**Background**

A consumer toy brand wants a radio-controlled quadcopter for children and their parents that plays on land, water and in the air. It is styled as a motorbike with a bright, metal-look rider. It flies, and as a hovercraft it runs over smooth floors and fresh water. A contract toy maker will build it: a plastics moulder with hand assembly.

**Goals**

- Fly for 9 minutes on a charge, at a mean draw of 16 W.
- Full thrust at least 1.4 times the weight in flight.
- Run as a hovercraft on floors and ponds, steered from the same transmitter.
- Float at rest with every propeller clear of the water.
- Change between flying and hovercraft running without tools.
- Let the owner take out the battery by hand, and replace a propeller.

**Constraints**

- 50,000 a year.
- Complete with rider: at most 210 mm long, 195 mm wide and 95 mm high, to suit the retail box.
- At most 130 g in all.
- It works with the brand's 2.4 GHz transmitter, and with its USB charging lead for one 3.7 V lithium cell, which charges outside the craft.
- It must survive a fall of 0.85 m on a hard floor, the drop height of the toy standard EN 71-1.
- When it flies level into a wall, no blade may touch the wall.
- Spray and an occasional swim in fresh water are normal use. Water that gets in must run out again.
- The maker's moulds open in one straight direction, without side actions, and don't fill plastic edges thinner than 0.5 mm.

The designer's answer:

**One set of rotors for three jobs**

Flight is the hard case, because every gram of hovercraft that stays on the aircraft has to be lifted. So I split the craft. An aircraft of about 78 g holds everything electrical, and the hull is a dead piece that stays behind when it flies.

The hull needs lift and push. A lift fan of its own would put a fifth motor and a plug into the wettest piece. Leaving all four rotors level would give lift, but hardly any push. I let the two front rotors blow down through wells into an air cushion, and turn the two rear ones upright to push. Unequal thrust steers, and the rear motor stages can reverse so that it backs off a bank.

The rotors stand 70 mm apart across the craft and 76.5 mm fore and aft. Each has a 51.6 mm propeller just above a ring that flares to 59.4 mm. The body narrows to a 13.8 mm boom between the rear pair, and the rear rings are cut flat to pass it.

For 1.4 times 78 g I need 109 g of thrust, or 27 g a motor. Brushless motors would do it, but each wants a three-phase driver on a small board. A brushed coreless motor of 8.5 x 16 mm needs one transistor in front and a bridge at the rear. At 3.7 V and 50,000 rpm unloaded, it gives 3.7 / 5,236 = 0.71 mN m per ampere. Hovering takes 0.9 mN m and full throttle 1.4. At the limit of 2.2 A the motor makes 2.2 x 0.71 = 1.56 mN m, and the rest covers its own losses. I estimate 125 g of thrust in all, 125 / 78 = 1.6 times the weight. The drive is direct, and the motor's own bushes carry the propeller.

Nine minutes at 16 W is 2.4 Wh. A 0.7 Ah pouch cell holds 0.7 x 3.7 = 2.59 Wh. Its 15 C rating allows 10.5 A, against 4 x 2.2 = 8.8 A at full throttle. The battery contacts are rated at 9 A, so the current limit in firmware has to work.

**Turning the rear pair**

A servo could turn the rear ducts, but the change happens only when the hull goes on or off, with the craft already in someone's hands. A hand turns them. Both rear ducts are one ABS moulding on an 8 mm axle, so they can't get out of step. The axle lies at the seam of the boom, half in the frame and half in the upper body, with 0.3 mm of play.

The axle crosses both rotor axes, so thrust puts no torque on the tilt. The detent has only to resist knocks and handling. A stainless leaf, 0.3 mm thick on rests 21 mm apart, presses a 45 degree ridge against a cam with about 6 N, and drives one of two horns against a stop rib at each end of the 90 degrees. I reckon that it gives way at 65 mN m; over the 29.7 mm to the rim that is 2.2 N, easy for a finger. On the cam's lobe the leaf bends 1.15 mm, and 6 x 190,000 x 0.3 x 1.15 / 21² is about 890 MPa. Full-hard 301 yields at about 965 MPa, so the strip must be at least full hard, and its life has to be tested.

**Rings, pods and wires**

Each ring carries its motor on three spokes. The thick one is a channel for the two 0.6 mm leads, and the thin ones only hold. The can presses into the pod from behind, 0.1 mm tight at its head. A snap-on cap closes the pod, keeps the leads in their channel and serves as a landing foot. The level rear ducts sit 3 mm higher than the front ones, so their caps are 3 mm longer. On four equal caps the aircraft would stand about 2 degrees tail-down, and the battery case's aft edge would touch the floor and take part of a landing. Knocks can set a lithium cell on fire. The longer caps keep the case 17.7 - 15.8 = 1.9 mm off the floor, and cost a second cap mould. A drop with the battery in is to be tested. The rear leads leave the axle beside the cam and hang in a slack loop that takes up the tilt.

Propellers are polypropylene, which bends where a stiffer plastic would chip. Their edges are just over 0.5 mm, since thinner ones wouldn't fill. They push onto the 1 mm shaft with a 0.97 mm bore, and 1 mm stays free under the hub for a fork.

**A hull that grips, breathes and floats**

A hard ABS shell would weigh 238 cm² x 0.1 cm x 1.05 g/cm³ = 25 g for a flat 1 mm sheet of the hull's plan alone, before any wall, well or trough, and a hole would sink it. I choose bead foam, which floats when it is holed and whose collars can grip the front rings by a squeeze of 0.4 mm a side. There are no catches: the aircraft is pushed in and pulled out.

I reckon with a dense grade, 150 g a litre, so the hull is cored from below to walls of about 3.5 mm. Hull and fins then come to about 35 g. The cushion covers 162 cm². Carrying 113 g takes 1.11 N / 0.0162 m² = 68 Pa. At full throttle the front rotors give 0.61 N over 0.0042 m² of disc, or 145 Pa, which leaves pressure for the leak under the edge. Afloat, the cells hold air. Ahead of the cushion the sole rises, so that no lift builds up under the bow.

**Moulds and assembly**

At 50,000 a year every plastic piece is moulded. With no side actions, the frame and the rear ducts part along the rotor axes, and most ABS faces have 0.7 degrees of draft. The foam has 2 degrees and is steam-moulded. The rider is two hollow ABS halves and four limbs, chrome plated. The leaf is stamped, and the flight board is to be lacquered against spray.

Motors, leads and caps go into the pods first. Then the leaf, the rear ducts and the board drop into the frame from above, and the motors are plugged in. The upper body, with seat and rider already on it, closes the seam with four screws from below. Propellers, battery and hull follow. The same four screws open the body for service. The battery clicks in from below, and finger and thumb pinch it free.

**Against the brief**

- Flight time: 2.59 Wh / 16 W is 9.7 minutes with a new cell drained fully. That is almost no reserve, and at over 4 A a cell gives less than its rating. To be tested with guards; short of 9 minutes, the cell must grow.
- Thrust: 1.6 times the weight by estimate; to be tested.
- Hovercraft running: the pressure suffices on paper; to be tested on floor and water.
- Afloat at rest: the rear blade tips pass 38 - 25.8 = 12.2 mm above the sole, and I expect a draught of about 9 mm. Some 3 mm remain, and the rings' lower edges, at 8.3 mm, may touch the water. To be tested.
- Change without tools: met. Ducts and hull are moved by hand, and no fastener comes loose. The pull out of the foam is to be tested.
- Battery and propeller: both come off from outside, the propeller with a small fork. Met for the battery: a squeeze of 0.65 mm frees each latch, 5.3 mm of which stands below the belly. The propeller has to be tried once the finger guards are drawn.
- Size: about 190 x 173 x 86 mm, of 210 x 195 x 95 allowed. Met.
- Mass: specified at 100 g. The dense foam gives about 113 g, and foam of 45 g a litre about 89 g. The guards may add 16 / 1.4 = 11 g, so 124 or 100 g of the 130 allowed. Met with either, by estimate.
- Fall of 0.85 m: the aircraft brings 0.078 x 9.81 x 0.85 = 0.65 J. If it lands on a rear rim it spins away, and I estimate that the rim takes only 77 mJ of this. I thickened the rear spokes toward the axle, so that their root should stand 88 mJ. That is thin; to be tested, and thickened further if it cracks. In its hull the craft brings 0.113 x 9.81 x 0.85 = 0.94 J; this fall has to be tried too.
- Wall: each ring reaches 29.7 - 25.8 = 3.9 mm beyond the blade tips. Met.
- Water: four 2 mm holes drain the belly, and slots drain the caps. The motors aren't sealed, so the owner has to dry them after a swim. How fully the body empties, and how many swims the motors stand, is to be tested; if either fails, wider holes or other motors are needed.
- Volume and moulds: every moulding is drawn for a straight pull. Met. But the battery lid's rim is 1.2 - 0.8 = 0.4 mm, under the 0.5 mm that fills: missed, and its chamfer must shrink to 0.6 mm.
- Transmitter and charging lead: the board carries a 2.4 GHz radio, and the battery comes out to charge through its own socket. Both have to be tried with the brand's units; to be tested.

A graver need is missed: the rotors aren't safe for fingers, and the model has no guards yet. The blades turn just above the mouths of their rings, so the rings keep walls away but not a finger from above. Before release each ring needs a guard above the blades and another below, too close for a child's finger, that still lets a propeller be replaced. The spacing of the bars and a fixing that opens have to be worked out, and the rear guards must clear the body as their ducts turn. Of the estimated 125 g of thrust, flight needs 1.4 x 78 = 109 g, so the guards may cost 16 g at most, and 1.4 g less for each gram that they weigh. Finger access, and what the guards cost in thrust and flight time, are to be tested.

design.py (build123d, millimetres) builds the pieces and their assembly, and ends with product, the parts list, where each made piece names the folder of its shop programs. Its other words: bodies: what moves as one, the first standing still; joins: how the copies of a body hold; joints: a tree, each at 0 in the pose drawn; holds_by: the pair that keeps a setting, or hand, or load; flexible: thin and springy; stops: copies that meet at the end of a range; cables: drawn only; order: each copy with the way it comes from, and how far; show: about six seconds of the product at work; comes_out: pulls right out; bends: pressed aside as the other moves; yearly: how many are made in a year; spec: the ratings, loads, sizes and flows of such a product; drives: what moves each axis; balances: it walks, flies, swims or balances. Part 1 of 2:

FILE: design.py
"""Sea, land and air toy quadcopter: a ducted aircraft with a rider, pushed into a foam hovercraft hull."""
import math
from functools import cache

from build123d import *

# x is the craft's right, y its bow. An outline that is symmetric is listed for its right half.

# Axes
TRACK = 35  # centre plane to each rotor
FRONT_Y, FRONT_Z = 35, 39  # centre of a front duct's mouth
TILT_Y, TILT_Z = -41.5, 38  # tilt axis of the rear ducts
TILT_RANGE = 90
MOUTH_AHEAD = 4  # a rear duct's mouth, ahead of the tilt axis
MID_Y = (FRONT_Y + TILT_Y) / 2  # middle of the four rotors in flight
FRONT_SPOKE = 39  # degrees from abeam: the thick spoke of a front duct
BLADE_ANGLES = {"front left": 46, "front right": 127, "rear left": 150, "rear right": 30}
WALL, SHELL_WALL, DRAFT = 1, 1.1, 0.7  # ABS mouldings; the upper body, seat and rider are shells

# Hull
HULL_PLAN = [(18, -71), (73.5, -57.5), (77, -15), (74, 28), (70.5, 56), (63.5, 74), (20, 112.5)]
HULL_GUNWALE = [(17.8, -70.2), (72.7, -56.9), (76.2, -15), (73.2, 28), (69.7, 55.7), (62.8, 73.5), (19.7, 111.7)]
HULL_DECK = [(15, -13), (60, -8), (64, 5), (63.5, 28), (61, 51), (54, 65), (14, 91)]
GUNWALE_Z, DECK_Z = 13.5, 28
HULL_CORNER, HULL_EDGE = 6, 2.5
BONNET_PLAN = [(34, 37), (37, 62), (18.5, 120.5)]
BONNET_LINE = [(30, 45), (48, 44.6), (62, 42.4), (76, 38.8), (90, 33), (104, 25), (122, 12.5)]
BONNET_LEAN = 11
COLLAR_R, COLLAR_Z, COLLAR_LEAN = 34.6, 35.5, 3
COLLAR_GROOVES, COLLAR_GROOVE = (5, 11, 17), (1.2, 0.9)  # degrees forward of abeam; width, depth
# A shoulder's corners, from the wing tip aft and round; the first and the fifth side are hollow
SHOULDER_FOOT = [(37.5, -12.6), (63, -47), (72.5, -42.5), (84.5, -8), (62, 16), (37.5, 7.6)]
SHOULDER_TOP = [(40.8, -8.8), (64, -26.5), (69.5, -25), (60.5, 3), (54, 10), (40.8, 4.2)]
SHOULDER_HOLLOW = (29, 33)  # radius of those sides at the foot and at the top
SHOULDER_Z, SHOULDER_FALL = (9, 51), 10.5  # the top falls outward from this height at the centre plane
SKID_PLAN, SKID_Z, SKID_LEAN = [(62, 12), (86.5, -8), (86, -31.5), (66, -42)], 13, 8
TROUGH = [(0, 6), (12, 6.9), (21.5, 10.6), (27, 16), (31, 26), (32.6, 38), (33.2, 50)]  # radius, height
TROUGH_GROOVES, TROUGH_GROOVE_PITCH, TROUGH_GROOVE = 5, 5, (1.3, 0.8)  # width, depth
WELL_R, WELL_GRIP = 26.2, 0.4  # each side of the collar is squeezed this much by its duct
CRADLE_PLAN = [(32, -36), (38.4, -14), (38.4, 4.5), (26, 11), (14, 22), (5.6, 42.2)]
# Room for the battery; it reaches under the body's drains, and runs off into the troughs
POCKET_PLAN, POCKET_Z = [(21, -24), (23, -18), (20, 7), (16, 9), (9, 17.8), (6.8, 22)], 17
# The air cushion is centred under the craft's weight. It is shallow under the troughs, and deeper where the wells feed it
CUSHION_PLAN, CUSHION_Z = [(16, -60), (68.5, -50.5), (71.5, -14), (69, 28), (64, 61.5)], 2
PLENUM_PLAN, PLENUM_Z = [(14, -21), (66, -21), (66, 0), (63.5, 54), (54, 60.5)], 3.5
BOW_RISE = [(70, 0), (122, 6)]  # ahead of the cushion the sole rises, so that no air is held there
FOAM_WALL, FOAM_DRAFT = 3.5, 2
# Cells, open below, core the hull out and trap air when it floats; a bulkhead parts the bow's from the cushion
BOW_CELL = [(66, 65.2), (66, 110)]
KEEL_CELL = [(10, -59), (12, -34), (24, -19), (24, 8), (9, 24), (9, 56)]
NOSE_CELL = [(9, 26), (9, 56)]  # the keel's cell is higher ahead of the battery
SIDE_CELL = [(28, -17), (50, -19), (58, -48.5), (67, -48.5), (70.5, -14), (68.5, 22), (58, 22), (28, 8)]
SHOULDER_CELL = [(44, -5), (60.5, -15), (58.5, 0.5), (53, 5), (44, 2)]
TROUGH_BACK = [(21, -1), (21.4, 3.8), (25, 6), (31.6, 13), (36, 25), (37.8, 40)]  # radius, height

# Fins, drawn flat: x aft along the hull, y up the fin, z inboard
FIN_OUTLINE = [(0, 8), (13.5, 28), (32, 27.5), (38, 0), (5, 0)]
FIN_T, FIN_CORNER, FIN_EDGE = 5.5, 4, 2
FIN_AT, FIN_LEAN = (78, -12, 14), 13
FOOT_ROOT, FOOT_END, FOOT_L = (7, 0.6, 31, 18), (11, 1, 27, 12), 8.5  # the foot that is glued into the hull
FIN_POCKET = [(69.8, -22.8), (75.2, -19.5), (76, -11.5), (92, -11.5), (92, -52), (75.2, -52), (75.2, -42.5), (69.8, -39.2)]

# Ducts: z = 0 at the mouth, the thick spoke toward -x
DUCT_BORE, DUCT_WALL, DUCT_DEPTH, DUCT_FLARE_R, DUCT_FLARE_H = 26.45, 1.1, 7.2, 29.7, 3.4
LIP_Z = -0.45  # the mouth is widest here
POD_R, POD_TOP, POD_SEAM, POD_END = 5.4, -2.9, -11, -23.2  # the pod's head is part of the duct; below the seam it is the motor cap
POD_EDGE, POD_EYE = 0.8, 6  # the eye leaves the motor's vents open
POD_PRESS, POD_DRAFT = 0.1, 0.55  # the bore's top is this much under the motor's can
POD_BARB = (0.75, 6.1, -4.8)  # half width, radius, height of its catch: three barbs between the spokes
SPOKE_LINE = [(3.8, -10.6), (14, -10.2), (22, -8.7), (27.1, -7.2)]  # underside: radius, height
THIN_SPOKE, THICK_SPOKE = (1.9, 3.1, 0.5), (4.1, 4.6, 0.9)  # width, depth, top edges
SPOKE_FOOT = (9, 1)  # width, depth: a rear ring is deeper where a thin spoke meets it
CHANNEL_W, CHANNEL_ROOF = 1.4, 1.1  # for the motor's leads, under the thick spoke; the width is at the roof
CHANNEL_LEAN = 2.5  # its sides, where the mould's halves meet

# Motor cap: the aircraft's foot. It shuts in the motor and its leads, and its arm closes the lead channel
CAP_EDGE, CAP_FLOOR, CAP_PLAY, CAP_LEDGE_R = 2.2, 1.2, 0.1, 3.85
CAP_SLOT_W, CAP_SLOT_TOP, CAP_SLOT_LEAN = 1.7, -13, 2.5  # a slot widens toward the foot, where the mould's halves meet
CAP_RIB, CAP_GROOVE_W, CAP_GROOVE_R = 6.6, 1.7, 2  # the leads climb inside a rib of this radius
LOOP_W, LOOP_R, LOOP_ROOT, LOOP_TOP, LOOP_BITE = 4.8, 6.8, -13, -3.5, 0.4  # three loops snap over the barbs; they stand on the cap
CAP_ARM_H = 2.2
REAR_CAP_END = POD_END - (TILT_Z + MOUTH_AHEAD - FRONT_Z)  # with the rear ducts level, all four feet stand on the floor

# Coreless motor 8.5 x 16 and its propeller, a plain push fit that the user prises off
MOTOR_D, MOTOR_L, MOTOR_SHAFT, MOTOR_E, MOTOR_NOSE = 8.5, 16, 1.0, 5, 2.5
MOTOR_Z = POD_TOP - WALL  # front face, from the duct's mouth
PROP_Z, HUB_D, HUB_H, HUB_BORE = POD_TOP + 1, 4, 6.7, 0.97
HUB_BORE_L = MOTOR_Z + MOTOR_E - PROP_Z  # the shaft's end is the stop
PROP_R, BLADE = 25.8, [(0.8, 1.5), (4, 2.3), (9, 3.6), (14, 4.45), (19, 4.6), (23.5, 3.5)]  # radius, half width
BLADE_PITCH, BLADE_ROOT_ANGLE, BLADE_CAMBER, BLADE_Z = 22, 24, 0.8, 3.7
BLADE_SECTIONS = [(0, 2.2, 1.1), (6, 3.3, 1.05), (12, 4.5, 1), (18, 5, 0.95), (24, 4.2, 0.9), (30, 2.5, 0.85)]  # radius, half width, thickness
BLADE_EDGE = 0.5  # the aerofoil thins to this at both edges; a thinner edge would not fill

# Body: frame below the seam, upper body above it
SEAM_Z, WING_SEAM_Z, WING_SEAM_X = TILT_Z, 33.5, 29
SCOOP_R = 30.8  # the body's flanks are hollowed about the four ducts
WING_X, WING_FRONT = 38, [(25.5, 5.9), (39, 1.5)]
BOOM_W, BOOM_END, NOSE_Y = 13.8, -61.5, 41.5
PLAN_CORNER = 2.4
BELLY_Z = 23
FRAME_SIDE = [(-62, 42), (-61.75, 38), (-60.3, 32), (-53, 26.8), (-42, 24.5), (-30, BELLY_Z), (25, BELLY_Z), (38, 29), (42, 38), (42, 42)]
FRAME_FRONT = [(21, BELLY_Z - 0.5), (34, 25.5), (39, 28.5), (39, 42)]
UPPER_SIDE = [(-62, 30), (-62, 41), (-58.6, 44.6), (-44.8, 46.5), (-34.5, 61), (-30, 62.4), (-27.5, 59), (-21.3, 59), (-13, 47), (3, 47), (9.5, 62.5),
              (25.5, 59.6), (34.5, 50.5), (42, 39), (42, 30)]
UPPER_FRONT = [(39, 30), (39, 35.8), (23.2, 41.2), (22.4, 42.8), (19.3, 47.5), (12.5, 64)]
SADDLE_Z, SADDLE_T = 47, 1.4
SADDLE_WINDOW = [(3.5, -11), (12, -11), (14, 1), (3.5, 1)]  # lightens the floor under the seat
BODY_EDGE = 1.2
BOOM_PIP = (-50.5, 2.4, 0.4, 2.2)  # y, diameter, how far it stands out, height: under the seam on each flank
SCREW_D, SCREW_L, SCREW_HEAD, PILOT_D, CLEAR_D, BOSS_D = 1.7, 6, 3.2, 1.4, 2.0, 3.8  # thread-forming screws
TOWER_BORE, SPIGOT_H = 3.8, 0.8
BODY_SCREWS = [(32.3, -3.6, 30), (-32.3, -3.6, 30), (0, -56, 36.5), (0, 26.5, 45)]  # where each head bears
DUCT_TIES = [(8, 1.2), (FRONT_SPOKE, 4.5), (92, 1.4)]  # degrees from abeam, width: they join a front duct to the body
CHANNEL_REACH = SCOOP_R + WALL + 0.5  # a front lead channel ends inside the body
DRAINS, DRAIN_D = [(4.4, 19.8), (4.4, -21.6)], 2  # let water out of the nose and the boom
LAMP_ANGLE, LAMP_D = 52, 3.2  # from abeam, about the right rear duct
SWITCH_AT, SWITCH_SLOT = (24.2, -4.2), (2.5, 5)
SWITCH, SWITCH_LEVER, SWITCH_TRAVEL, SWITCH_PITCH = (8.5, 3.7, 3.5), (2, 1.5, 4), 2, 2.5  # slide switch

# Tilt axle, cam and detent leaf
AXLE_D, AXLE_PLAY, PAD_X = 8, 0.3, 7.1  # each ring has a flat pad that bears on the boom
ROOT_ANGLE, ROOT_T, ROOT_WEB = 85, 1, 1.4  # a rear ring is thickened to each side of the axle
HAUNCH = [(4.6, 4.8, -5.4), (14, 5.2, -4.8), (27, 6.6, -1.8)]  # radius, width, top: a rear thick spoke swells toward the axle
CAM_R, CAM_W, CAM_LIFT, CAM_CORNER, CAM_SLOT = 6.3, 6.4, 0.3, 0.5, 1.3  # one lobe, with a flank for each end of the travel
HORN_R, HORN_T, HORN_ROOT, STOP_T, STOP_R = 6.9, 1.9, (4.1, 2.1), 2.2, 4.9
# The leaf lies free on two rests. Its ridge bears on a flank with 6 N and drives a horn against the stop from 9 degrees off; cam and journals are greased.
# The ducts hold 60 mN m without moving, and go over at 65 mN m, which is 2.2 N at the rim.
LEAF_L, LEAF_W, LEAF_T, LEAF_SPAN, LEAF_PRELOAD = 23, 6, 0.3, 21, 1
RIDGE_H, RIDGE_ANGLE, RIDGE_BEND = 2, 45, 1.2
LEAF_NOTCH, LEAF_CORNER = (1.3, 2), 0.4

# Battery module and its bay
CELL, CELL_AFT, CELL_CORNER = (25, 30, 10), -14, 2.2  # width, length, thickness; the case leaves 1.7 over it for tape and swelling
TERRACE = (3, 0.6)  # length, thickness: the pouch's seal, from which the tabs come
CELL_TAB, CELL_TAB_X = (2.5, 2.4, 0.15), 5
CASE_WALL, CASE_Z, CASE_H, LID_T, TONGUE_H = WALL, 17.7, 12.7, 1.2, 0.6
CASE_X, CASE_Y, CASE_SCOOP_R = 14.9, (-15.4, 20.1), 32.45  # y from the middle of the rotors
BAY_PLAY, ROOF_Z = 0.3, 31.7
LEAD_IN, BAY_LEAD_IN = 0.8, 0.4  # chamfers on the lid and latch arms, and on the bay's mouth
LATCH_X, LATCH_T, LATCH_Y, LATCH_ROOT, LEDGE_X = 16.3, 1.45, (-9.5, 8.5), 2, 18
LATCH_BARB, LATCH_BARB_W = 0.9, 4
PLUG_Y, PLUG, PLUG_PITCH, PLUG_PIN = 16.2, (6.4, 3.2), 3, 1.0
SEALANT_GAP, HEADER_PLAY, COAMING_H = 0.05, 0.4, 1.1  # the socket is potted in a sleeve of the lid; a coaming keeps water on the roof from the header

# Flight board
BOARD_Z, BOARD_T, BOARD_HOLE = 34.3, 0.8, 2.1
BOARD_X, BOARD_Y, BOARD_SCOOP_R = 27.5, (-24, 22.6), 32.5
BOARD_SCREWS = [(0, -21), (0, 19.6)]
BOARD_RESTS = [(15.5, MID_Y), (-15.5, MID_Y)]
LEAD_NOTCH = (33, 2.6)  # radius from the front duct, radius of the notch
MOTOR_SOCKETS = {"front left": (-12.5, 5.5), "front right": (12.5, 5.5), "rear left": (-5.6, -19.6), "rear right": (5.6, -19.6)}
SOCKET, SOCKET_PITCH, MATED_H = (4.25, 3.2, 4.2), 1.25, 5.7  # 1.25 mm wire-to-board connector
AERIAL_AT, AERIAL_TIP, AERIAL_D = (-25.4, -7.6), (0, -13.5, 44), 0.7
BAROMETER_AT = (9, -3)
LEAD_D, LEAD_EXIT_X = 0.6, 4.5
LEAD_LOOP = [(0, -6, (1, 0)), (9, -5.8, (1, 0.1)), (15, -0.5, (0, 1)), (15, 2.8, (0, 1))]  # y and z from the tilt axis, heading; it passes above the leaf

# Seat with tank, windscreen and handlebar
SEAT_LOW = [(8.5, -27.3), (14.5, -21), (15, -9), (18.2, 2), (17, 10.8)]  # plan at the saddle's floor
SEAT_HIGH = [(4.6, -27.1), (5.6, -20), (3.9, -8), (10.5, 3), (11.2, 10.8)]
SEAT_HIGH_Z = 66
SEAT_LINE = [(-40, 60.4), (-5, 60.4), (27, 67)]
SCREEN = [(58, 16.5, 8.6, 10.2), (64, 16.2, 7.2, 8.2), (67.5, 16.2, 5.4, 5.6), (69.6, 16.6, 2.4, 2.6)]  # z, y, half width, half length
BAR_D, BAR_AT, BAR_L, BAR_SWEEP = 2.8, (0, 19, 66), 15.8, 12
SIDE_COVER, SIDE_COVER_PROUD = [(-5.5, 40), (9, 40), (9, 58), (-5, 54.5)], 0.45  # y, z: raised on each flank
SEAT_SCREWS = [(0, -8.5), (0, -1)]
RIDER_PEG = (-16.5, 3, 3)  # y, diameter, length

# Rider: two hollow halves and four limbs, each of which leaves a two-plate mould; the suit's folds are left off
SPINE_AT, SPINE_LEAN = (0, -15.5, 64.8), 29
TORSO = [(-6.6, 2.4, 2.8, -0.6), (-5.7, 4.4, 4, -2), (-3.4, 5.8, 4.5, -3.6), (0, 5.8, 4.1, -4.6), (4, 5.4, 3.7, -4.4), (9, 6.2, 3.9, -5), (13.5, 7.2, 4.1, -5.6),
         (17.5, 7.4, 3.6, -5.4), (20, 5.8, 2.4, -4.4), (21.1, 3.2, 1, -3.2)]  # along the spine, half width, back, chest
HELMET_AT, HELMET_R = (0, 7.6, 78.4), 7.2
CHIN_AT, CHIN_R = (0, 10.6, 75), 4.5
NECK_AT, NECK_R = (0, 3.2, 73.6), 4.2
VISOR, VISOR_PROUD = [(8.5, 77), (17, 75.5), (17, 82), (9.5, 80.6)], 0.35
EAR_AT, EAR_R, EAR_DIMPLE = (7.6, 77), 1.9, (1.9, 0.35)  # its diameter and depth
BELT = [(0.2, 6.1, 4.4, -4.9), (1.8, 5.95, 4.2, -4.85)]  # sections, as the torso's
RIDER_PINS = [(7, 79.5), (-9, 67.6)]  # y, z
HIP, KNEE, ANKLE = (5.5, -17, 64.4), (12.6, -6.2, 58.3), (16.7, -13, 52)
HIP_R, KNEE_R, ANKLE_R, TOE_L, TOE_R = 3.7, 2.9, 2.4, 5.6, 1.75
SHOULDER, ELBOW_DROP, ELBOW_AHEAD = (7.6, -0.2, 71.2), 5.6, 7.5
SHOULDER_R, ELBOW_R, GLOVE_R = 3.1, 2.2, 2.8
BOOT_TOP = (2.6, 1.1, 2.55)  # from the knee, length, radius
LIMB_BACK, LIMB_PEG = 0.8, (1.8, 2.2)  # a limb's flat, behind its middle; its peg


def mirrored(half):
    """A symmetric outline from its right half."""
    return [*half, *[(-x, y) for x, y in reversed(half)]]


def box(x0, y0, x1, y1):
    return [(x0, y0), (x1, y0), (x1, y1), (x0, y1)]


def rise(length, degrees):
    return length * math.tan(math.radians(degrees))


def polar(centre, radius, degrees):
    return (centre[0] + radius * math.cos(math.radians(degrees)), centre[1] + radius * math.sin(math.radians(degrees)))


def both_sides(part):
    return [part, part.mirror(Plane.YZ)]


def outline(points, corner=0.0, plane=Plane.XY, inset=0.0):
    """A polygon on a plane, drawn in by inset, with round corners."""
    turn = sum(a[0] * b[1] - a[1] * b[0] for a, b in zip(points, [*points[1:], points[0]]))
    with BuildSketch(plane) as sketch:
        Polygon(*(points if turn > 0 else points[::-1]), align=None)
        if inset:
            offset(amount=-inset, kind=Kind.INTERSECTION)
        if corner:
            fillet(sketch.vertices(), corner)
    return sketch.sketch


def slab(plane, points, half=100, corner=0.0, inset=0.0):
    """A polygon extruded to both sides of its plane."""
    with BuildPart() as part:
        extrude(outline(points, corner, plane, inset), half, both=True)
    return part.part


def drafted(plan, z0, z1, angle):
    """A plan extruded from z0 to z1, up or down; it narrows on the way by the draft angle."""
    way = (0, 0, math.copysign(1, z1 - z0))
    with BuildPart() as part:
        extrude(plan.moved(Location((0, 0, z0))), abs(z1 - z0), dir=way)
        if angle:
            draft([f for f in part.faces() if abs(f.normal_at().Z) < 0.5], Plane(origin=(0, 0, z0), z_dir=way), angle)
    return part.part


def block(points, z0, z1, angle=0.0, corner=0.0):
    return drafted(outline(points, corner), z0, z1, angle)


def turned(points, at=(0, 0, 0)):
    """A profile of (radius, height) revolved about the upright through a point."""
    with BuildPart() as part:
        revolve(outline(points, plane=Plane.XZ), Axis.Z)
    return part.part.moved(Location(at))


def post(at, d, z0, z1, angle=DRAFT):
    """A boss, pin or hole of diameter d at z0, which narrows toward z1."""
    return turned([(0, z0), (d / 2, z0), (d / 2 - rise(abs(z1 - z0), angle), z1), (0, z1)], (at[0], at[1], 0))


def rod(start, way, d, length, angle=0.0):
    return post((0, 0), d, 0, length, angle).moved(Plane(origin=start, z_dir=way).location)


# ---------------------------------------------------------------- hull and fins

FIN_PLANE = Plane(FIN_AT, x_dir=(0, -1, 0), z_dir=(-math.cos(math.radians(FIN_LEAN)), 0, math.sin(math.radians(FIN_LEAN))))


def trough(deeper=0.0):
    """The hollow round a rear duct: a bowl in front, so that the duct can swing flat, and a channel aft."""
    with BuildSketch(Plane.XZ) as section:
        with BuildLine():
            curve = Spline(*[(r, z - deeper) for r, z in TROUGH], tangents=[(1, 0), (0.04, 1)])
            Polyline(curve @ 1, (0, (curve @ 1).Y), curve @ 0)
        make_face()
    with BuildPart() as hollow:
        revolve(section.sketch, Axis.Z, 180)
        extrude(section.sketch, 40, dir=(0, -1, 0))
        extrude(section.sketch.mirror(Plane.YZ), 40, dir=(0, -1, 0))
    return hollow.part.moved(Location((TRACK, TILT_Y, 0)))


def trough_grooves():
    width, depth = TROUGH_GROOVE
    with BuildPart() as grooves:
        with BuildSketch():
            with Locations((TRACK + 2, TILT_Y)):
                with GridLocations(TROUGH_GROOVE_PITCH, 1, TROUGH_GROOVES, 1):
                    Rectangle(width, 78)
        extrude(amount=BELLY_Z - 3)
        add(trough(depth), mode=Mode.INTERSECT)
    return grooves.part


def front_clearance():
    """Room for a front duct's flared mouth, above its collar."""
    return post((TRACK, FRONT_Y), 2 * DUCT_FLARE_R + 2, 50, COLLAR_Z - 1, FOAM_DRAFT)


def between(first, second, share):
    return [(a + (c - a) * share, b + (d - b) * share) for (a, b), (c, d) in zip(first, second)]


def raft():
    """The hull's main body: low sides, and a deck that rises from them and from the stern."""
    def level(plan, z, inset=0.0):
        return outline(mirrored(plan), HULL_CORNER - inset, Plane.XY.offset(z), inset)

    foot, side, slope = level(HULL_PLAN, HULL_EDGE), level(HULL_GUNWALE, GUNWALE_Z - 2), level(between(HULL_GUNWALE, HULL_DECK, 0.1), GUNWALE_Z + (DECK_Z - GUNWALE_Z) * 0.1)
    with BuildPart() as part:
        loft([level(HULL_PLAN, 0, HULL_EDGE), level(HULL_PLAN, 0.3 * HULL_EDGE, 0.3 * HULL_EDGE), foot])
        loft([foot, side], ruled=True)
        loft([side, level(between(HULL_GUNWALE, HULL_DECK, 0.03), GUNWALE_Z), slope])
        loft([slope, level(HULL_DECK, DECK_Z)], ruled=True)
    return part.part


def bonnet():
    with BuildPart() as part:
        with BuildSketch(Plane.YZ):
            with BuildLine():
                line = Spline(*BONNET_LINE)
                Polyline(line @ 1, ((line @ 1).X, -1), ((line @ 0).X, -1), line @ 0)
            make_face()
        extrude(amount=50, both=True)
        add(block(mirrored(BONNET_PLAN), 0.4, 50, BONNET_LEAN), mode=Mode.INTERSECT)
        fillet(part.edges(), HULL_EDGE - 0.2)
    return part.part


def shoulder_section(plane, corners, hollow, inset=0.0):
    corners = [(x / plane.x_dir.X, y) for x, y in corners]
    with BuildSketch(plane) as section:
        with BuildLine():
            RadiusArc(*corners[:2], hollow)
            Polyline(*corners[1:5])
            RadiusArc(*corners[4:], hollow)
            Line(corners[5], corners[0])
        make_face()
        if inset:
            offset(amount=-inset, kind=Kind.INTERSECTION)
        fillet(section.vertices(), 2.2 - 0.7 * inset)
    return section.sketch


def shoulder():
    """The pointed hump between a front collar and a trough."""
    top = Plane.XY.offset(SHOULDER_Z[1]).rotated((0, SHOULDER_FALL, 0))
    brow = [shoulder_section(Plane(origin=(0, 0, SHOULDER_Z[1] - drop), x_dir=top.x_dir, z_dir=top.z_dir), SHOULDER_TOP, SHOULDER_HOLLOW[1], inset)
            for drop, inset in ((1.8, 0), (0.55, 0.7), (0, 1.9))]
    with BuildPart() as part:
        loft([shoulder_section(Plane.XY.offset(SHOULDER_Z[0]), SHOULDER_FOOT, SHOULDER_HOLLOW[0]), brow[0]], ruled=True)
        loft(brow)
    return part.part


def skid():
    with BuildPart() as part:
        add(block(SKID_PLAN, 0.6, SKID_Z, SKID_LEAN, 5))
        fillet(part.edges().filter_by(Plane.XY), HULL_EDGE - 0.1)
    return part.part


def collar():
    width, depth = COLLAR_GROOVE
    foot, lean = GUNWALE_Z, rise(COLLAR_Z - GUNWALE_Z, COLLAR_LEAN)
    with BuildPart() as part:
        add(post((0, 0), 2 * COLLAR_R, foot, COLLAR_Z, COLLAR_LEAN))
        fillet(part.edges().group_by(Axis.Z)[-1], HULL_EDGE)
        groove = [(COLLAR_R + 1, DECK_Z - 2), (COLLAR_R - lean / 2 - depth, DECK_Z - 2), (COLLAR_R - lean - depth, COLLAR_Z - 2),
                  (COLLAR_R - lean - 3, COLLAR_Z + 0.2), (COLLAR_R + 1, COLLAR_Z + 0.2)]
        add([slab(Plane.XZ, groove, width / 2).rotate(Axis.Z, angle) for angle in COLLAR_GROOVES], mode=Mode.SUBTRACT)
    return part.part.moved(Location((TRACK, FRONT_Y, 0)))


def well():
    """The lift well: a ledge carries the duct, and the foam above it grips the ring."""
    grip, ledge = DUCT_BORE + DUCT_WALL - WELL_GRIP, FRONT_Z - DUCT_DEPTH
    lead_in = [(grip + 0.15, COLLAR_Z - 1.2), (grip + 1.6, COLLAR_Z + 0.5), (0, COLLAR_Z + 0.5)]
    return turned([(0, -1), (WELL_R - rise(ledge, FOAM_DRAFT), -1), (WELL_R, ledge), (grip, ledge), *lead_in], (TRACK, FRONT_Y, 0))


def duct_relief():
    """The collar is open where the duct's spoke and ribs run to the body."""
    centre = (TRACK, FRONT_Y)
    return block([centre, *[polar(centre, r, 180 + a) for r, a in ((31, -13), (38, FRONT_SPOKE), (32, DUCT_TIES[2][0] + 4))]], BELLY_Z, 50, -FOAM_DRAFT)


def cells():
    """The hull's hollows from below; their roofs follow the deck, the bonnet and the cradle."""
    def level(plan, z, inset):
        return outline(mirrored(plan), 3, Plane.XY.offset(z), inset)

    well_back = post((TRACK, FRONT_Y), 2 * (WELL_R + FOAM_WALL - 0.8), -1, 45, -6)
    mouth_back = post((TRACK, FRONT_Y), 2 * (DUCT_FLARE_R + 1 + FOAM_WALL), COLLAR_Z - 1 - FOAM_WALL, 45, -FOAM_DRAFT)
    trough_back = turned([(0, -1), *TROUGH_BACK, (0, TROUGH_BACK[-1][1])], (TRACK, TILT_Y, 0)).fuse(
        slab(Plane.XZ.offset(20 - TILT_Y), mirrored(TROUGH_BACK), 20).moved(Location((TRACK, 0, 0))))
    fore = BOW_CELL[0][1]
    with BuildPart() as part:
        loft([level(HULL_GUNWALE, 0, FOAM_WALL - 0.4), level(HULL_GUNWALE, GUNWALE_Z - 2, FOAM_WALL), level(HULL_DECK, DECK_Z - FOAM_WALL, 1.5)], ruled=True)
        add(block(mirrored(BOW_CELL), 0, DECK_Z, FOAM_DRAFT).fuse(*both_sides(block(SIDE_CELL, 0, DECK_Z, FOAM_DRAFT, 3))), mode=Mode.INTERSECT)
        add(block(mirrored([(CRADLE_PLAN[1][0] + FOAM_WALL, y) for y in (-40, 30)]), BELLY_Z - FOAM_WALL, 50, -FOAM_DRAFT), mode=Mode.SUBTRACT)
        add(both_sides(block(SHOULDER_CELL, PLENUM_Z + 1, COLLAR_Z + 0.5, FOAM_DRAFT, 2)))
        add(block(mirrored(KEEL_CELL), 0, POCKET_Z - FOAM_WALL, FOAM_DRAFT, 3))
        add(block(mirrored(NOSE_CELL), PLENUM_Z, BELLY_Z - FOAM_WALL, FOAM_DRAFT))
        roof = [(y, z - FOAM_WALL * 1.15) for y, z in BONNET_LINE]
        under_bonnet = slab(Plane.YZ, [(roof[1][0] + 4, 0), (roof[-1][0], 0), *roof[:1:-1], (roof[1][0] + 5.5, roof[1][1] - 0.5)])
        add(drafted(outline(mirrored(BONNET_PLAN), inset=FOAM_WALL), 0, 42, BONNET_LEAN) & under_bonnet)
        add(block(box(-80, fore - FOAM_WALL - 0.2, 80, fore + 0.2), 0, 45, -FOAM_DRAFT), mode=Mode.SUBTRACT)  # bulkhead
        add([*both_sides(well_back), *both_sides(mouth_back), *both_sides(trough_back)], mode=Mode.SUBTRACT)
    return part.part


def bow_rise():
    (y0, z0), (y1, z1) = BOW_RISE
    return slab(Plane.YZ, [(y0 - (y1 - y0) / z1, z0 - 1), (y1, z0 - 1), (y1, z1)])


def fin_pocket():
    with BuildPart() as pocket:
        add(block(FIN_POCKET, SKID_Z - 3, 45, -FOAM_DRAFT))
        add(slab(Plane.YZ, [(FOOT_ROOT[1], -30), (FOOT_ROOT[1], 0), (FOOT_END[1], FOOT_L), (60, FOOT_L + 9), (60, -30)]).moved(FIN_PLANE.location), mode=Mode.INTERSECT)
    return pocket.part


@cache
def make_hull():
    with BuildPart() as hull:
        add(raft())
        add(bonnet())
        add(both_sides(skid()))
        add(both_sides(front_clearance()), mode=Mode.SUBTRACT)
        add(both_sides(collar()))
        add(both_sides(trough()), mode=Mode.SUBTRACT)
        add(both_sides(shoulder()))
        add(block(mirrored(CRADLE_PLAN), BELLY_Z, 50, -FOAM_DRAFT), mode=Mode.SUBTRACT)
        add(both_sides(duct_relief()), mode=Mode.SUBTRACT)
        add(both_sides(well()), mode=Mode.SUBTRACT)
        add(block(mirrored(POCKET_PLAN), POCKET_Z, BELLY_Z + 8, -FOAM_DRAFT), mode=Mode.SUBTRACT)
        add(block(mirrored(CUSHION_PLAN), 0, CUSHION_Z, FOAM_DRAFT, 3), mode=Mode.SUBTRACT)
        add(block(mirrored(PLENUM_PLAN), 0, PLENUM_Z, FOAM_DRAFT, 3), mode=Mode.SUBTRACT)
        add(cells(), mode=Mode.SUBTRACT)
        add(bow_rise(), mode=Mode.SUBTRACT)
        add(both_sides(trough_grooves()), mode=Mode.SUBTRACT)
        add(both_sides(fin_pocket()), mode=Mode.SUBTRACT)
    return hull.part


@cache
def make_right_fin():
    with BuildPart() as fin:
        extrude(outline(FIN_OUTLINE, FIN_CORNER), FIN_T / 2, both=True)
        fillet(fin.edges().filter_by(Plane.XY), FIN_EDGE)
        loft([outline(box(*FOOT_ROOT), 2), outline(box(*FOOT_END), 2, Plane.XY.offset(FOOT_L))], ruled=True)
    return fin.part


def make_left_fin():
    return make_right_fin().mirror(Plane.YZ)


# ---------------------------------------------------------------- ducts and propellers

def spoke(width, depth):
    """A curved spoke from the pod to the ring, toward -x."""
    with BuildPart() as part:
        with BuildSketch(Plane.XZ):
            with BuildLine():
                low = Spline(*[(-r, z) for r, z in SPOKE_LINE])
                high = Spline(*[(-r, z + depth) for r, z in SPOKE_LINE])
                Line(low @ 0, high @ 0)
                Line(low @ 1, high @ 1)
            make_face()
        extrude(amount=width / 2, both=True)
    return part.part


def rounded_spoke(width, depth, edge):
    with BuildPart() as part:
        add(spoke(width + 1, depth))
        add(block(box(-40, -width / 2, 0, width / 2), SPOKE_LINE[0][1] - 1, 0, DRAFT), mode=Mode.INTERSECT)
        fillet(part.faces().filter_by(GeomType.PLANE, reverse=True).sort_by(Axis.Z)[-1].edges().sort_by(SortBy.LENGTH)[-2:], edge)
    return part.part


def channel_sides(start, length, grown=0.0):
    """The leaning sides of the lead channel, over a length toward -x; they narrow to the highest roof there."""
    top = SPOKE_LINE[-1 if start else 0][1] + THICK_SPOKE[1] - CHANNEL_ROOF
    half, foot = CHANNEL_W / 2 + grown, POD_END - 1
    return slab(Plane.YZ.offset(-start - length / 2), mirrored([(half + rise(top - foot, CHANNEL_LEAN), foot), (half + rise(top, CHANNEL_LEAN), 0)]), length / 2)


def channel(reach, grown=0.0):
    """The way for the motor's leads: up a slot in the pod, along the thick spoke and out through the ring."""
    roof = [(-r, z + THICK_SPOKE[1] - CHANNEL_ROOF + grown) for r, z in SPOKE_LINE]
    foot = POD_END - 1
    with BuildPart() as part:
        add(channel_sides(2, 2 * reach, grown))
        add(slab(Plane.XZ, [(-3, roof[0][1]), *roof, (-reach, roof[-1][1]), (-reach, foot), (-3, foot)], CHANNEL_W + 2), mode=Mode.INTERSECT)
    return part.part


def motor_bore():
    """The can goes in from behind, up to a lip, and is gripped at its head."""
    top = (MOTOR_D - POD_PRESS) / 2
    mouth = top + rise(MOTOR_Z - POD_SEAM, POD_DRAFT)
    return turned([(0, POD_SEAM - 0.1), (mouth + 0.3, POD_SEAM - 0.1), (mouth, POD_SEAM + 0.4), (top, MOTOR_Z), (POD_EYE / 2, MOTOR_Z), (POD_EYE / 2, 0), (0, 0)])


def barb_sides(grown=0.0):
    """The leaning sides of a barb, and of the window that takes it."""
    half, _, catch = POD_BARB
    return slab(Plane.YZ.offset(POD_R + 1), mirrored([(half + grown + rise(catch - POD_END, 3), POD_END), (half + grown, catch + grown)]), 2)


def pod():
    """The head of the pod, with three ramped barbs for the cap."""
    _, reach, catch = POD_BARB
    with BuildPart() as part:
        add(post((0, 0), 2 * POD_R, POD_SEAM, POD_TOP))
        fillet(part.edges().group_by(Axis.Z)[-1], POD_EDGE)
        with PolarLocations(0, 3):
            add(slab(Plane.XZ, [(POD_R - 0.7, POD_SEAM + 0.1), (POD_R - 0.2, POD_SEAM + 0.1), (reach, catch - 0.4), (reach, catch + 1), (POD_R - 0.7, catch + 1)], 2) & barb_sides())
    return part.part


def cap_section(radius, floor, corner):
    """Half of the cap's section or of its hollow, from the seam down to a round corner; it narrows on the way."""
    foot = radius - rise(POD_SEAM - floor, DRAFT)
    with BuildSketch(Plane.XZ) as section:
        Polygon((0, floor), (foot, floor), (radius, POD_SEAM), (0, POD_SEAM), align=None)
        fillet(section.vertices().group_by(Axis.Y)[0].sort_by(Axis.X)[-1], corner)
    return section.sketch


def cap_rib(radius, floor, corner, width):
    """The rib toward the thick spoke, or the groove in it."""
    with BuildPart() as part:
        extrude(cap_section(radius, floor, corner).mirror(Plane.YZ), width, both=True)
        add(block(box(-2 * radius, -width / 2, 1, width / 2), POD_SEAM, floor - 1, DRAFT), mode=Mode.INTERSECT)
    return part.part


def cap_room(end):
    """The can's foot stands on a ledge; under it the leads turn, and climb in their groove."""
    ledge, bore = MOTOR_Z - MOTOR_L - CAP_PLAY, MOTOR_D / 2 + 1.3 * CAP_PLAY
    with BuildPart() as part:
        revolve(cap_section(CAP_LEDGE_R + 0.1, end + CAP_FLOOR, CAP_EDGE - WALL), Axis.Z)
        add(post((0, 0), 2 * bore, POD_SEAM, ledge, POD_DRAFT))
        add(cap_rib(CAP_RIB - SHELL_WALL, end + CAP_FLOOR, CAP_GROOVE_R, CAP_GROOVE_W))
    return part.part


def cap_slot(end):
    """A slot shows the can and drains the cap."""
    half, inner = CAP_SLOT_W / 2, MOTOR_D / 2 - 0.3
    with BuildPart() as part:
        add(slab(Plane.YZ.offset(POD_R - 0.5), mirrored([(half + rise(CAP_SLOT_TOP - end + 2, CAP_SLOT_LEAN), end - 2), (half, CAP_SLOT_TOP)]), 2, half - 0.1))
        add(slab(Plane.XZ, [(inner, CAP_SLOT_TOP + 0.1), (inner - rise(CAP_SLOT_TOP - end + 2, 3), end - 2), (9, end - 2), (9, CAP_SLOT_TOP + 0.1)]), mode=Mode.INTERSECT)
    return part.part


def cap_loop():
    inner, catch = POD_BARB[1] - LOOP_BITE, POD_BARB[2] + CAP_PLAY
    side = [(POD_R - 0.8, LOOP_ROOT), (LOOP_R - 0.5, LOOP_ROOT), (LOOP_R, POD_SEAM), (LOOP_R - 0.08, LOOP_TOP), (inner + 0.3, LOOP_TOP), (inner + 0.02, LOOP_TOP - 0.4), (inner, catch),
            (POD_R + 0.05, POD_SEAM), (POD_R - 0.8, POD_SEAM)]
    front = [(LOOP_W / 2 - 0.05, LOOP_ROOT), (LOOP_W / 2, POD_SEAM), (LOOP_W / 2 - 0.4, LOOP_TOP)]
    with BuildPart() as part:
        add(slab(Plane.XZ, side, LOOP_W))
        add(slab(Plane.YZ, mirrored(front)), mode=Mode.INTERSECT)
        add(barb_sides(CAP_PLAY), mode=Mode.SUBTRACT)
    return part.part


def cap_arm():
    """It lies in the lead channel, flush with the spoke, and keeps the leads in."""
    root, bend = CAP_RIB - SHELL_WALL, 3.3 * LEAD_D
    with BuildPart() as part:
        add(spoke(2 * CHANNEL_W, CAP_ARM_H))
        add(slab(Plane.XZ, [(-root, POD_SEAM - 0.5), (0.1 - CAP_RIB, POD_SEAM - 0.5), (-CAP_RIB - 1.5, POD_SEAM + 1), (-root, POD_SEAM + 1)], CHANNEL_W))
        add(slab(Plane.XZ, [(-root, POD_END), (-root - 0.1, POD_SEAM + 0.9), (-root - bend, POD_SEAM + 3.2), (-DUCT_BORE, 0), (-DUCT_BORE, POD_END)]), mode=Mode.INTERSECT)
        add(channel_sides(2, DUCT_BORE, -CAP_PLAY), mode=Mode.INTERSECT)
    return part.part


@cache
def make_motor_cap(end=POD_END):
    with BuildPart() as cap:
        revolve(cap_section(POD_R, end, CAP_EDGE), Axis.Z)
        add(cap_rib(CAP_RIB, end, CAP_GROOVE_R + SHELL_WALL, CAP_GROOVE_W + 2 * SHELL_WALL))
        add(cap_arm())
        with PolarLocations(0, 3):
            add(cap_loop())
        add(cap_room(end), mode=Mode.SUBTRACT)
        with PolarLocations(0, 3):
            add(cap_slot(end), mode=Mode.SUBTRACT)
    return cap.part


def ring():
    inner, outer = DUCT_BORE, DUCT_BORE + DUCT_WALL
    lean = rise(DUCT_DEPTH - DUCT_FLARE_H, 1.5)
    with BuildPart() as part:
        with BuildSketch(Plane.XZ):
            with BuildLine():
                Polyline((inner + lean, -DUCT_FLARE_H), (inner, -DUCT_DEPTH), (outer, -DUCT_DEPTH), (outer + lean, -DUCT_FLARE_H))
                TangentArc((outer + lean, -DUCT_FLARE_H), (DUCT_FLARE_R - 0.3, -0.95), tangent=(0.03, 1))
                TangentArc((inner + lean, -DUCT_FLARE_H), (DUCT_FLARE_R - 0.7, 0), tangent=(0.03, 1))
                ThreePointArc((DUCT_FLARE_R - 0.7, 0), (DUCT_FLARE_R, LIP_Z), (DUCT_FLARE_R - 0.3, -0.95))
            make_face()
        revolve(axis=Axis.Z)
    return part.part


def ring_middle():
    """A line of (radius, height) within the ring's wall, from its foot to its lip."""
    middle = DUCT_BORE + DUCT_WALL / 2
    return [(middle, 0.3 - DUCT_DEPTH), (middle + 0.1, -DUCT_FLARE_H), (middle + 0.65, -1.7), (DUCT_FLARE_R - 0.8, LIP_Z)]


@cache
def duct():
    """Ring, three spokes and the head of the pod."""
    with BuildPart() as part:
        add(ring())
        add(pod())
        add(rounded_spoke(*THICK_SPOKE))
        add([rounded_spoke(*THIN_SPOKE).rotate(Axis.Z, angle) for angle in (120, 240)])
        add(motor_bore(), mode=Mode.SUBTRACT)
    return part.part


def blade_line(radius, half=6.0, edge=0.0, middle=0.0):
    """Three points of the cambered line across a blade, in the plane square to it, lifted at its edges and middle."""
    slope = min(BLADE_PITCH / (2 * math.pi * max(radius, 1)), rise(1, BLADE_ROOT_ANGLE))
    return [(y, BLADE_Z + lift + y * slope - BLADE_CAMBER * (y / 6) ** 2) for y, lift in ((-half, edge), (0, middle), (half, edge))]


@cache
def make_propeller_b():
    """Turns anticlockwise, seen from above."""
    with BuildPart() as blade:
        for radius, half, thickness in BLADE_SECTIONS:
            with BuildSketch(Plane.YZ.offset(radius)):
                with BuildLine():
                    back, face = (Spline(*blade_line(radius, half, side * BLADE_EDGE / 2, side * thickness / 2)) for side in (1, -1))
                    Line(back @ 0, face @ 0)
                    Line(back @ 1, face @ 1)
                make_face()
        loft()
        with BuildSketch(Plane.XY.offset(-HUB_H)):
            with BuildLine():
                edge = Spline(*BLADE, (PROP_R, 0), *[(r, -w) for r, w in reversed(BLADE)])
                Line(edge @ 1, edge @ 0)
            make_face()
        extrude(amount=3 * HUB_H, dir=(0, 0, 1), mode=Mode.INTERSECT)
    with BuildPart() as propeller:
        add(turned([(0, 0), (HUB_D / 2 - 0.04, 0), (HUB_D / 2, BLADE_Z), (HUB_D / 2 - 0.06, HUB_H), (0, HUB_H)]))
        fillet(propeller.edges().group_by(Axis.Z)[-1], 1.5)
        with PolarLocations(0, 2):
            add(blade.part)
        add(turned([(0, 0), (HUB_BORE / 2 + 0.3, 0), (HUB_BORE / 2, 0.3), (HUB_BORE / 2, HUB_BORE_L), (0, HUB_BORE_L)]), mode=Mode.SUBTRACT)
    return propeller.part


def make_propeller_a():
    """Turns clockwise."""
    return make_propeller_b().mirror(Plane.XZ)


# ---------------------------------------------------------------- rear carrier and detent

CARRIER_DUCTS = [Location((side * TRACK, 0, MOUTH_AHEAD), (0, 0, 90 - side * 90)) for side in (1, -1)]
CARRIER_CHANNEL = TRACK - CAM_W / 2 - 0.3  # a rear lead channel ends beside the cam


def cam():
    """A lobe whose two flanks meet the leaf's ridge, and two horns that meet the stop rib."""
    stop, nose, lean = STOP_T / 2, RIDGE_BEND + LEAF_T, rise(CAM_R + 1, 1)
    flank = (CAM_R - CAM_LIFT + nose) * math.cos(math.radians(RIDGE_ANGLE)) - nose
    horn = [(stop - 0.07, 0), (HORN_ROOT[0], 0), HORN_ROOT, (stop + HORN_T, HORN_R), (stop + 0.03, HORN_R)]
    with BuildPart() as part:
        with BuildSketch(Plane.YZ) as section:
            Circle(CAM_R)
            Rectangle(2 * CAM_R, 2 * flank, rotation=-TILT_RANGE / 2, align=(Align.MIN, Align.CENTER), mode=Mode.INTERSECT)
            fillet(section.vertices().sort_by_distance((CAM_R, -CAM_R))[:2], CAM_CORNER)
            add(outline(horn))
            add(outline([(-z, -y) for y, z in horn]))
        extrude(amount=CAM_W, both=True)
        add(slab(Plane.XZ, mirrored([(CAM_W / 2 - lean, -CAM_R - 1), (CAM_W / 2, 0), (CAM_W / 2 - lean, CAM_R + 1)])), mode=Mode.INTERSECT)
    return part.part


def cam_slot(grown=0.0):
    """Cores the axle out under the cam; it lies aft of the axis, clear of the flank on which the leaf bears."""
    return block(box(-CAM_W / 2 - 1, -CAM_SLOT - grown, CAM_W / 2 + 1, grown), grown, -CAM_R - 1, -DRAFT)


def haunch():
    """The thick spoke grows wider and deeper toward the axle, where a knock on the rim bends it most."""
    plan = [(-r, width / 2) for r, width, _ in HAUNCH]
    with BuildPart() as part:
        add(spoke(3 * THICK_SPOKE[0], DUCT_DEPTH + 2))
        add(block([*plan, *[(x, -y) for x, y in reversed(plan)]], POD_SEAM, 0, 1.5), mode=Mode.INTERSECT)
        add(slab(Plane.XZ, [(0, POD_SEAM), *[(-r, top) for r, _, top in HAUNCH], (-DUCT_FLARE_R, HAUNCH[-1][2]), (-DUCT_FLARE_R, POD_SEAM)]), mode=Mode.INTERSECT)
    return part.part


def spoke_foot():
    width, depth = SPOKE_FOOT
    inner, outer, foot = DUCT_BORE, DUCT_BORE + DUCT_WALL, -DUCT_DEPTH
    with BuildPart() as part:
        add(turned([(inner + 0.08, foot - depth), (outer - 0.08, foot - depth), (outer - 0.03, foot + 0.1), (inner + 0.03, foot + 0.1)]))
        add(slab(Plane.YZ.offset(-outer), mirrored([(width / 2 - 2 * depth, foot - depth - 0.2), (width / 2, foot + 0.2)]), 4), mode=Mode.INTERSECT)
    return part.part


def ring_root():
    """The ring thickens toward the axle; inside, a web spreads the thick spoke into it."""
    outer, line = DUCT_BORE + DUCT_WALL, ring_middle()
    x, y = polar((0, 0), outer - 0.1, 180 - ROOT_ANGLE)
    with BuildSketch() as plan:
        with BuildLine():
            ThreePointArc((x, y), (-outer - ROOT_T, 0), (x, -y))
            Line((x, -y), (x, y))
        make_face()
    with BuildPart() as part:
        add(drafted(plan.sketch, LIP_Z, -DUCT_DEPTH, DRAFT))
        add(turned([(0, -DUCT_DEPTH - 1), (line[0][0], -DUCT_DEPTH - 1), *line[1:], (line[-1][0], 1), (0, 1)]), mode=Mode.SUBTRACT)
        add(block(box(-outer, -DUCT_BORE / 2, ROOT_WEB - DUCT_BORE, DUCT_BORE / 2), -DUCT_DEPTH, -1, 2) & post((0, 0), 2 * outer - 0.6, -DUCT_DEPTH, 0, -5))
    return part.part


@cache
def make_rear_carrier():
    """Both rear ducts on one axle, drawn flat with the axle along x."""
    with BuildPart() as carrier:
        with Locations(*CARRIER_DUCTS):
            add(duct())
            add(ring_root())
            add(haunch())
            add([spoke_foot().rotate(Axis.Z, angle) for angle in (120, 240)])
        # the mouths are cut back to pass the boom
        add(slab(Plane.XZ, mirrored([(PAD_X + rise(6, 1), -6), (PAD_X, 0), (PAD_X + rise(6, 1), 6)]), 20), mode=Mode.SUBTRACT)
        Cylinder(AXLE_D / 2, 2 * PAD_X + 3, rotation=(0, 90, 0))
        add(cam())
        with Locations(*CARRIER_DUCTS):
            add(channel(CARRIER_CHANNEL), mode=Mode.SUBTRACT)
        add(cam_slot(), mode=Mode.SUBTRACT)
    return carrier.part


RIDGE_FLANK = (RIDGE_H - (2 * RIDGE_BEND + LEAF_T) * (1 - math.cos(math.radians(RIDGE_ANGLE)))) / math.sin(math.radians(RIDGE_ANGLE))
RIDGE_HALF = (2 * RIDGE_BEND + LEAF_T) * math.sin(math.radians(RIDGE_ANGLE)) + RIDGE_FLANK * math.cos(math.radians(RIDGE_ANGLE))


def make_detent_leaf():
    """A strip along y with a ridge bent across its middle."""
    with BuildPart() as leaf:
        with BuildSketch(Plane.YZ):
            for way in (1, -1):
                with BuildLine():
                    sides = []
                    for up in (0, LEAF_T):
                        flat = Line((-way * LEAF_L / 2, up), (-way * RIDGE_HALF, up))
                        foot = JernArc(flat @ 1, flat % 1, RIDGE_BEND + LEAF_T - up, way * RIDGE_ANGLE)
                        flank = Line(foot @ 1, foot @ 1 + (foot % 1) * RIDGE_FLANK)
                        sides.append((flat @ 0, JernArc(flank @ 1, flank % 1, RIDGE_BEND + up, -way * RIDGE_ANGLE) @ 1))
                    for ends in zip(*sides):
                        Line(*ends)
                make_face()
        extrude(amount=LEAF_W, both=True)
        with BuildSketch() as plan:
            Rectangle(LEAF_W, LEAF_L)
            with GridLocations(1, LEAF_L, 1, 2):
                Rectangle(LEAF_NOTCH[0], 2 * LEAF_NOTCH[1], mode=Mode.SUBTRACT)
            fillet(plan.vertices(), LEAF_CORNER)
        extrude(amount=2 * RIDGE_H, both=True, mode=Mode.INTERSECT)
    return leaf.part


# ---------------------------------------------------------------- frame and upper body

DUCT_CENTRES = [(side * TRACK, y) for side in (1, -1) for y in (FRONT_Y, TILT_Y)]
FRONT_DUCTS = [Location((side * TRACK, FRONT_Y, FRONT_Z), (0, 0, 90 - side * (90 - FRONT_SPOKE))) for side in (1, -1)]
LAMP_WAY = Vector(math.cos(math.radians(LAMP_ANGLE)), -math.sin(math.radians(LAMP_ANGLE)), 0)
LAMP_AT = Vector(TRACK, TILT_Y, SEAM_Z) - LAMP_WAY * SCOOP_R
LEAF_Z = TILT_Z - CAM_R + CAM_LIFT + LEAF_PRELOAD - RIDGE_H - LEAF_T  # its underside, where it lies on the frame
BAY_Y = (MID_Y + CASE_Y[0] - BAY_PLAY, MID_Y + CASE_Y[1] + BAY_PLAY)


def diamond(x, y0, y1, radius, shift=0.0):
    """A rectangle, hollowed about the four ducts."""
    with BuildSketch() as plan:
        add(outline(box(-x, y0, x, y1)))
        with Locations(*[(cx, cy - shift) for cx, cy in DUCT_CENTRES]):
            Circle(radius, mode=Mode.SUBTRACT)
    return plan.sketch

@cache
def body_plan(inset=0.0):
    (x0, y0), (x1, y1) = WING_FRONT
    with BuildSketch() as plan:
        add(diamond(WING_X - inset, TILT_Y, NOSE_Y - inset, SCOOP_R + inset))
        add(both_sides(outline([(x0, y0 - inset * 1.05), (x1, y1 - inset * 1.05), (x1, y0 + 3), (x0, y0 + 3)])), mode=Mode.SUBTRACT)
        add(outline(box(-BOOM_W / 2 + inset, BOOM_END + inset, BOOM_W / 2 - inset, MID_Y)))
        fillet([v for v in plan.vertices() if abs(v.X) > WING_X - 2 or v.Y < BOOM_END + 2 or v.Y > NOSE_Y - 2], PLAN_CORNER - inset)
    return plan.sketch


def below_seam():
    """All that lies under the seam, which steps down at the wing tips."""
    return slab(Plane.XZ, mirrored([(120, -20), (120, WING_SEAM_Z), (WING_SEAM_X + 0.4, WING_SEAM_Z), (WING_SEAM_X, SEAM_Z)]))


@cache
def tub(inset=0.0):
    with BuildPart() as part:
        add(drafted(body_plan(inset), SEAM_Z + inset, BELLY_Z - 1, DRAFT))
        add(slab(Plane.YZ, FRAME_SIDE, inset=inset, corner=1.5), mode=Mode.INTERSECT)
        add(slab(Plane.XZ, mirrored(FRAME_FRONT), inset=inset), mode=Mode.INTERSECT)
        add(both_sides(boom_bevel([*FRAME_SIDE[2:5], (FRAME_SIDE[5][0] - 3, BELLY_Z + 0.5)], -1, 1.6 * BODY_EDGE, inset)), mode=Mode.SUBTRACT)
    return part.part


def tub_room(inset=WALL):
    """The frame's inside from above: wings, boom and nose, and the space over the bay's roof."""
    with BuildPart() as room:
        add(tub(inset))
        add(bay_mouth(box(-30, BAY_Y[0] - inset, 30, BAY_Y[1] + inset), ROOF_Z + inset, DRAFT), mode=Mode.SUBTRACT)
    return room.part


def bay_mouth(plan, top, angle):
    """The bay is open toward the wings, between their floors and its roof."""
    with BuildPart() as part:
        add(block(plan, BELLY_Z - 2, top, angle))
        add(slab(Plane.XZ, mirrored([(LEDGE_X, BELLY_Z - 3), (LEDGE_X, BELLY_Z + WALL), (LEDGE_X - 0.7, ROOF_Z + WALL + 0.1)])), mode=Mode.INTERSECT)
    return part.part


def bay():
    with BuildPart() as part:
        add(drafted(diamond(LEDGE_X + 2, *BAY_Y, CASE_SCOOP_R - BAY_PLAY - 0.15), BELLY_Z - 1, ROOF_Z, DRAFT))
        add(bay_mouth(box(-30, -30, 30, 30), ROOF_Z + 0.5, 0), mode=Mode.INTERSECT)
        flare = BAY_LEAD_IN + 0.1
        add(drafted(diamond(LEDGE_X + flare, BAY_Y[0] - flare, BAY_Y[1] + flare, CASE_SCOOP_R - BAY_PLAY - flare), BELLY_Z - 0.1, BELLY_Z + WALL - 0.1, 35))
    return part.part


def tower(at):
    """A hollow post for a body screw; its rim locates the upper body's boss."""
    top = at[2] + WALL + SPIGOT_H
    with BuildPart() as part:
        add(post(at, TOWER_BORE + 2 * WALL - 0.2, top, BELLY_Z, -DRAFT))
        add(tub(WALL / 2).fuse(post(at, 12, SEAM_Z - 4, 60, 0)), mode=Mode.INTERSECT)
    return part.part


def tower_bore(at):
    seat, top = at[2], at[2] + WALL
    radius = TOWER_BORE / 2 - 0.1
    return turned([(0, BELLY_Z - 1), (radius + rise(seat - BELLY_Z, DRAFT), BELLY_Z - 1), (radius, seat), (CLEAR_D / 2, seat), (CLEAR_D / 2, top), (BOSS_D / 2 + 0.1, top),
                   (BOSS_D / 2 + 0.2, top + SPIGOT_H + 0.1), (0, top + SPIGOT_H + 0.1)], (at[0], at[1], 0))


def boom_pip():
    y, d, proud, height = BOOM_PIP
    return post((BOOM_W / 2 + proud - d / 2, y), d, SEAM_Z, SEAM_Z - height, 5)


def header_way(grown=0.0):
    x, y = (size / 2 + HEADER_PLAY + grown for size in PLUG)
    return box(-x, MID_Y + PLUG_Y - y, x, MID_Y + PLUG_Y + y)


def frame_fittings():
    """Bosses and rests for the board, the header's coaming, and the two rests of the detent leaf."""
    fittings = [post(at, BOSS_D, BOARD_Z, BELLY_Z + WALL / 2, -DRAFT) for at in BOARD_SCREWS]
    fittings += [post(at, 1.6, BOARD_Z, ROOF_Z + WALL / 2, -DRAFT) for at in BOARD_RESTS]
    fittings += [block(header_way(WALL), ROOF_Z + WALL + COAMING_H, ROOF_Z + WALL / 2, -DRAFT, WALL)]
    for way, rest in ((1, 1.2 * WALL), (-1, 2.4 * WALL)):  # the aft rest runs into the screw tower
        y = TILT_Y + way * LEAF_SPAN / 2
        key = TILT_Y + way * (LEAF_L / 2 - LEAF_NOTCH[1] + 0.12)
        fittings += [block(box(-LEAF_W / 2, y, LEAF_W / 2, y + way * rest), LEAF_Z, BELLY_Z, -DRAFT) & tub(WALL / 2),
                     block(box(-WALL / 2, key, WALL / 2, key + way * (LEAF_NOTCH[1] + 0.5)), LEAF_Z + 1.4, BELLY_Z, -DRAFT) & tub(WALL / 2)]
    return fittings


def duct_ties():
    """What joins a front duct to the body: the root of its thick spoke, and two ribs."""
    foot, reach = FRONT_Z - DUCT_DEPTH, SCOOP_R + WALL / 2
    in_ring = [(-DUCT_BORE - 0.5, SEAM_Z - 2.4), (-DUCT_FLARE_R + 0.9, SEAM_Z + 0.5), (-DUCT_FLARE_R + 0.15, SEAM_Z + 0.5)]
    wing = [(-DUCT_BORE - 0.5, foot - 2), *in_ring, (-DUCT_FLARE_R - 0.1, WING_SEAM_Z), (-reach - 2.2, WING_SEAM_Z), (-reach - 2.2, foot - 2)]
    nose = [(-DUCT_BORE - 0.5, foot), *in_ring, (-DUCT_FLARE_R, SEAM_Z), (-reach, SEAM_Z), (-reach, foot)]
    return [(slab(Plane.XZ, side) & block(box(-40, -width / 2, 0, width / 2), FRONT_Z, BELLY_Z, DRAFT)).moved(Location((TRACK, FRONT_Y, 0), (0, 0, angle)))
            for side, (angle, width) in zip((nose, nose, wing), DUCT_TIES)]


def seam_holes():
    """The axle's bearings and the lamp's window, half in the frame and half in the upper body."""
    return [rod((-BOOM_W, TILT_Y, TILT_Z), (1, 0, 0), AXLE_D + AXLE_PLAY, 2 * BOOM_W), rod(LAMP_AT + LAMP_WAY, -LAMP_WAY, LAMP_D, WALL + 2)]


@cache
def make_frame():
    """Lower body, battery bay and both front ducts."""
    with BuildPart() as frame:
        add(tub() & below_seam())
        add(both_sides(boom_pip()))
        add(tub_room(), mode=Mode.SUBTRACT)
        add(bay(), mode=Mode.SUBTRACT)
        add([tower(at) for at in BODY_SCREWS])
        add(frame_fittings())
        with Locations(*FRONT_DUCTS):
            add(duct())
        add([side for tie in duct_ties() for side in both_sides(tie)])
        with Locations(*FRONT_DUCTS):
            add(channel(CHANNEL_REACH), mode=Mode.SUBTRACT)
            add(block(box(-SCOOP_R - WALL - 4, -2.3, -SCOOP_R - WALL - 0.45, 2.3), ROOF_Z - FRONT_Z - 0.5, ROOF_Z - FRONT_Z + 2), mode=Mode.SUBTRACT)  # a plug passes the roof here
        add([tower_bore(at) for at in BODY_SCREWS], mode=Mode.SUBTRACT)
        add([post(at, PILOT_D, BOARD_Z, BOARD_Z - SCREW_L - 1) for at in BOARD_SCREWS], mode=Mode.SUBTRACT)
        add(block(header_way(), ROOF_Z - 1, BOARD_Z), mode=Mode.SUBTRACT)
        add([hole for at in DRAINS for hole in both_sides(post(at, DRAIN_D, BELLY_Z - 1, BELLY_Z + WALL + 1, 0))], mode=Mode.SUBTRACT)
        add(seam_holes(), mode=Mode.SUBTRACT)
    return frame.part


@cache
def canopy(inset=0.0):
    with BuildPart() as part:
        add(drafted(body_plan(inset), WING_SEAM_Z - 1, 65, DRAFT * 0.8))
        add(slab(Plane.YZ, UPPER_SIDE, inset=inset, corner=2.2 - inset / 2), mode=Mode.INTERSECT)
        add(slab(Plane.XZ, mirrored(UPPER_FRONT), inset=inset), mode=Mode.INTERSECT)
        # the boom's top edges are bevelled
        edge = [*UPPER_SIDE[1:6], (UPPER_SIDE[6][0] + 1, UPPER_SIDE[5][1])]
        add(both_sides(boom_bevel(edge, 1, BODY_EDGE, inset)), mode=Mode.SUBTRACT)
        if not inset:
            wings = [f for f in part.faces() if abs(f.center().X) > WING_SEAM_X - 2 and f.normal_at().Z > 0.5]
            fillet([e for f in wings for e in f.edges() if abs(e.center().X) > UPPER_FRONT[2][0] + 0.5], 1)
    return part.part


def boom_bevel(edge, up, size, inset):
    """A bevel along the boom's upper (1) or lower (-1) edge."""
    (y0, z0), (y1, z1) = edge[:2]
    start = (2 * y0 - y1, 2 * z0 - z1)
    cover = [(edge[-1][0], SEAM_Z + up * 45), (start[0] - 9, SEAM_Z + up * 45), (start[0] - 9, start[1] - up * 2)]
    with BuildPart() as part:
        loft([outline([start, *edge[1:], *cover], plane=Plane.YZ.offset(BOOM_W / 2 - size + depth), inset=-depth - inset * 1.4) for depth in (-1.5, size + 0.5)], ruled=True)
    return part.part
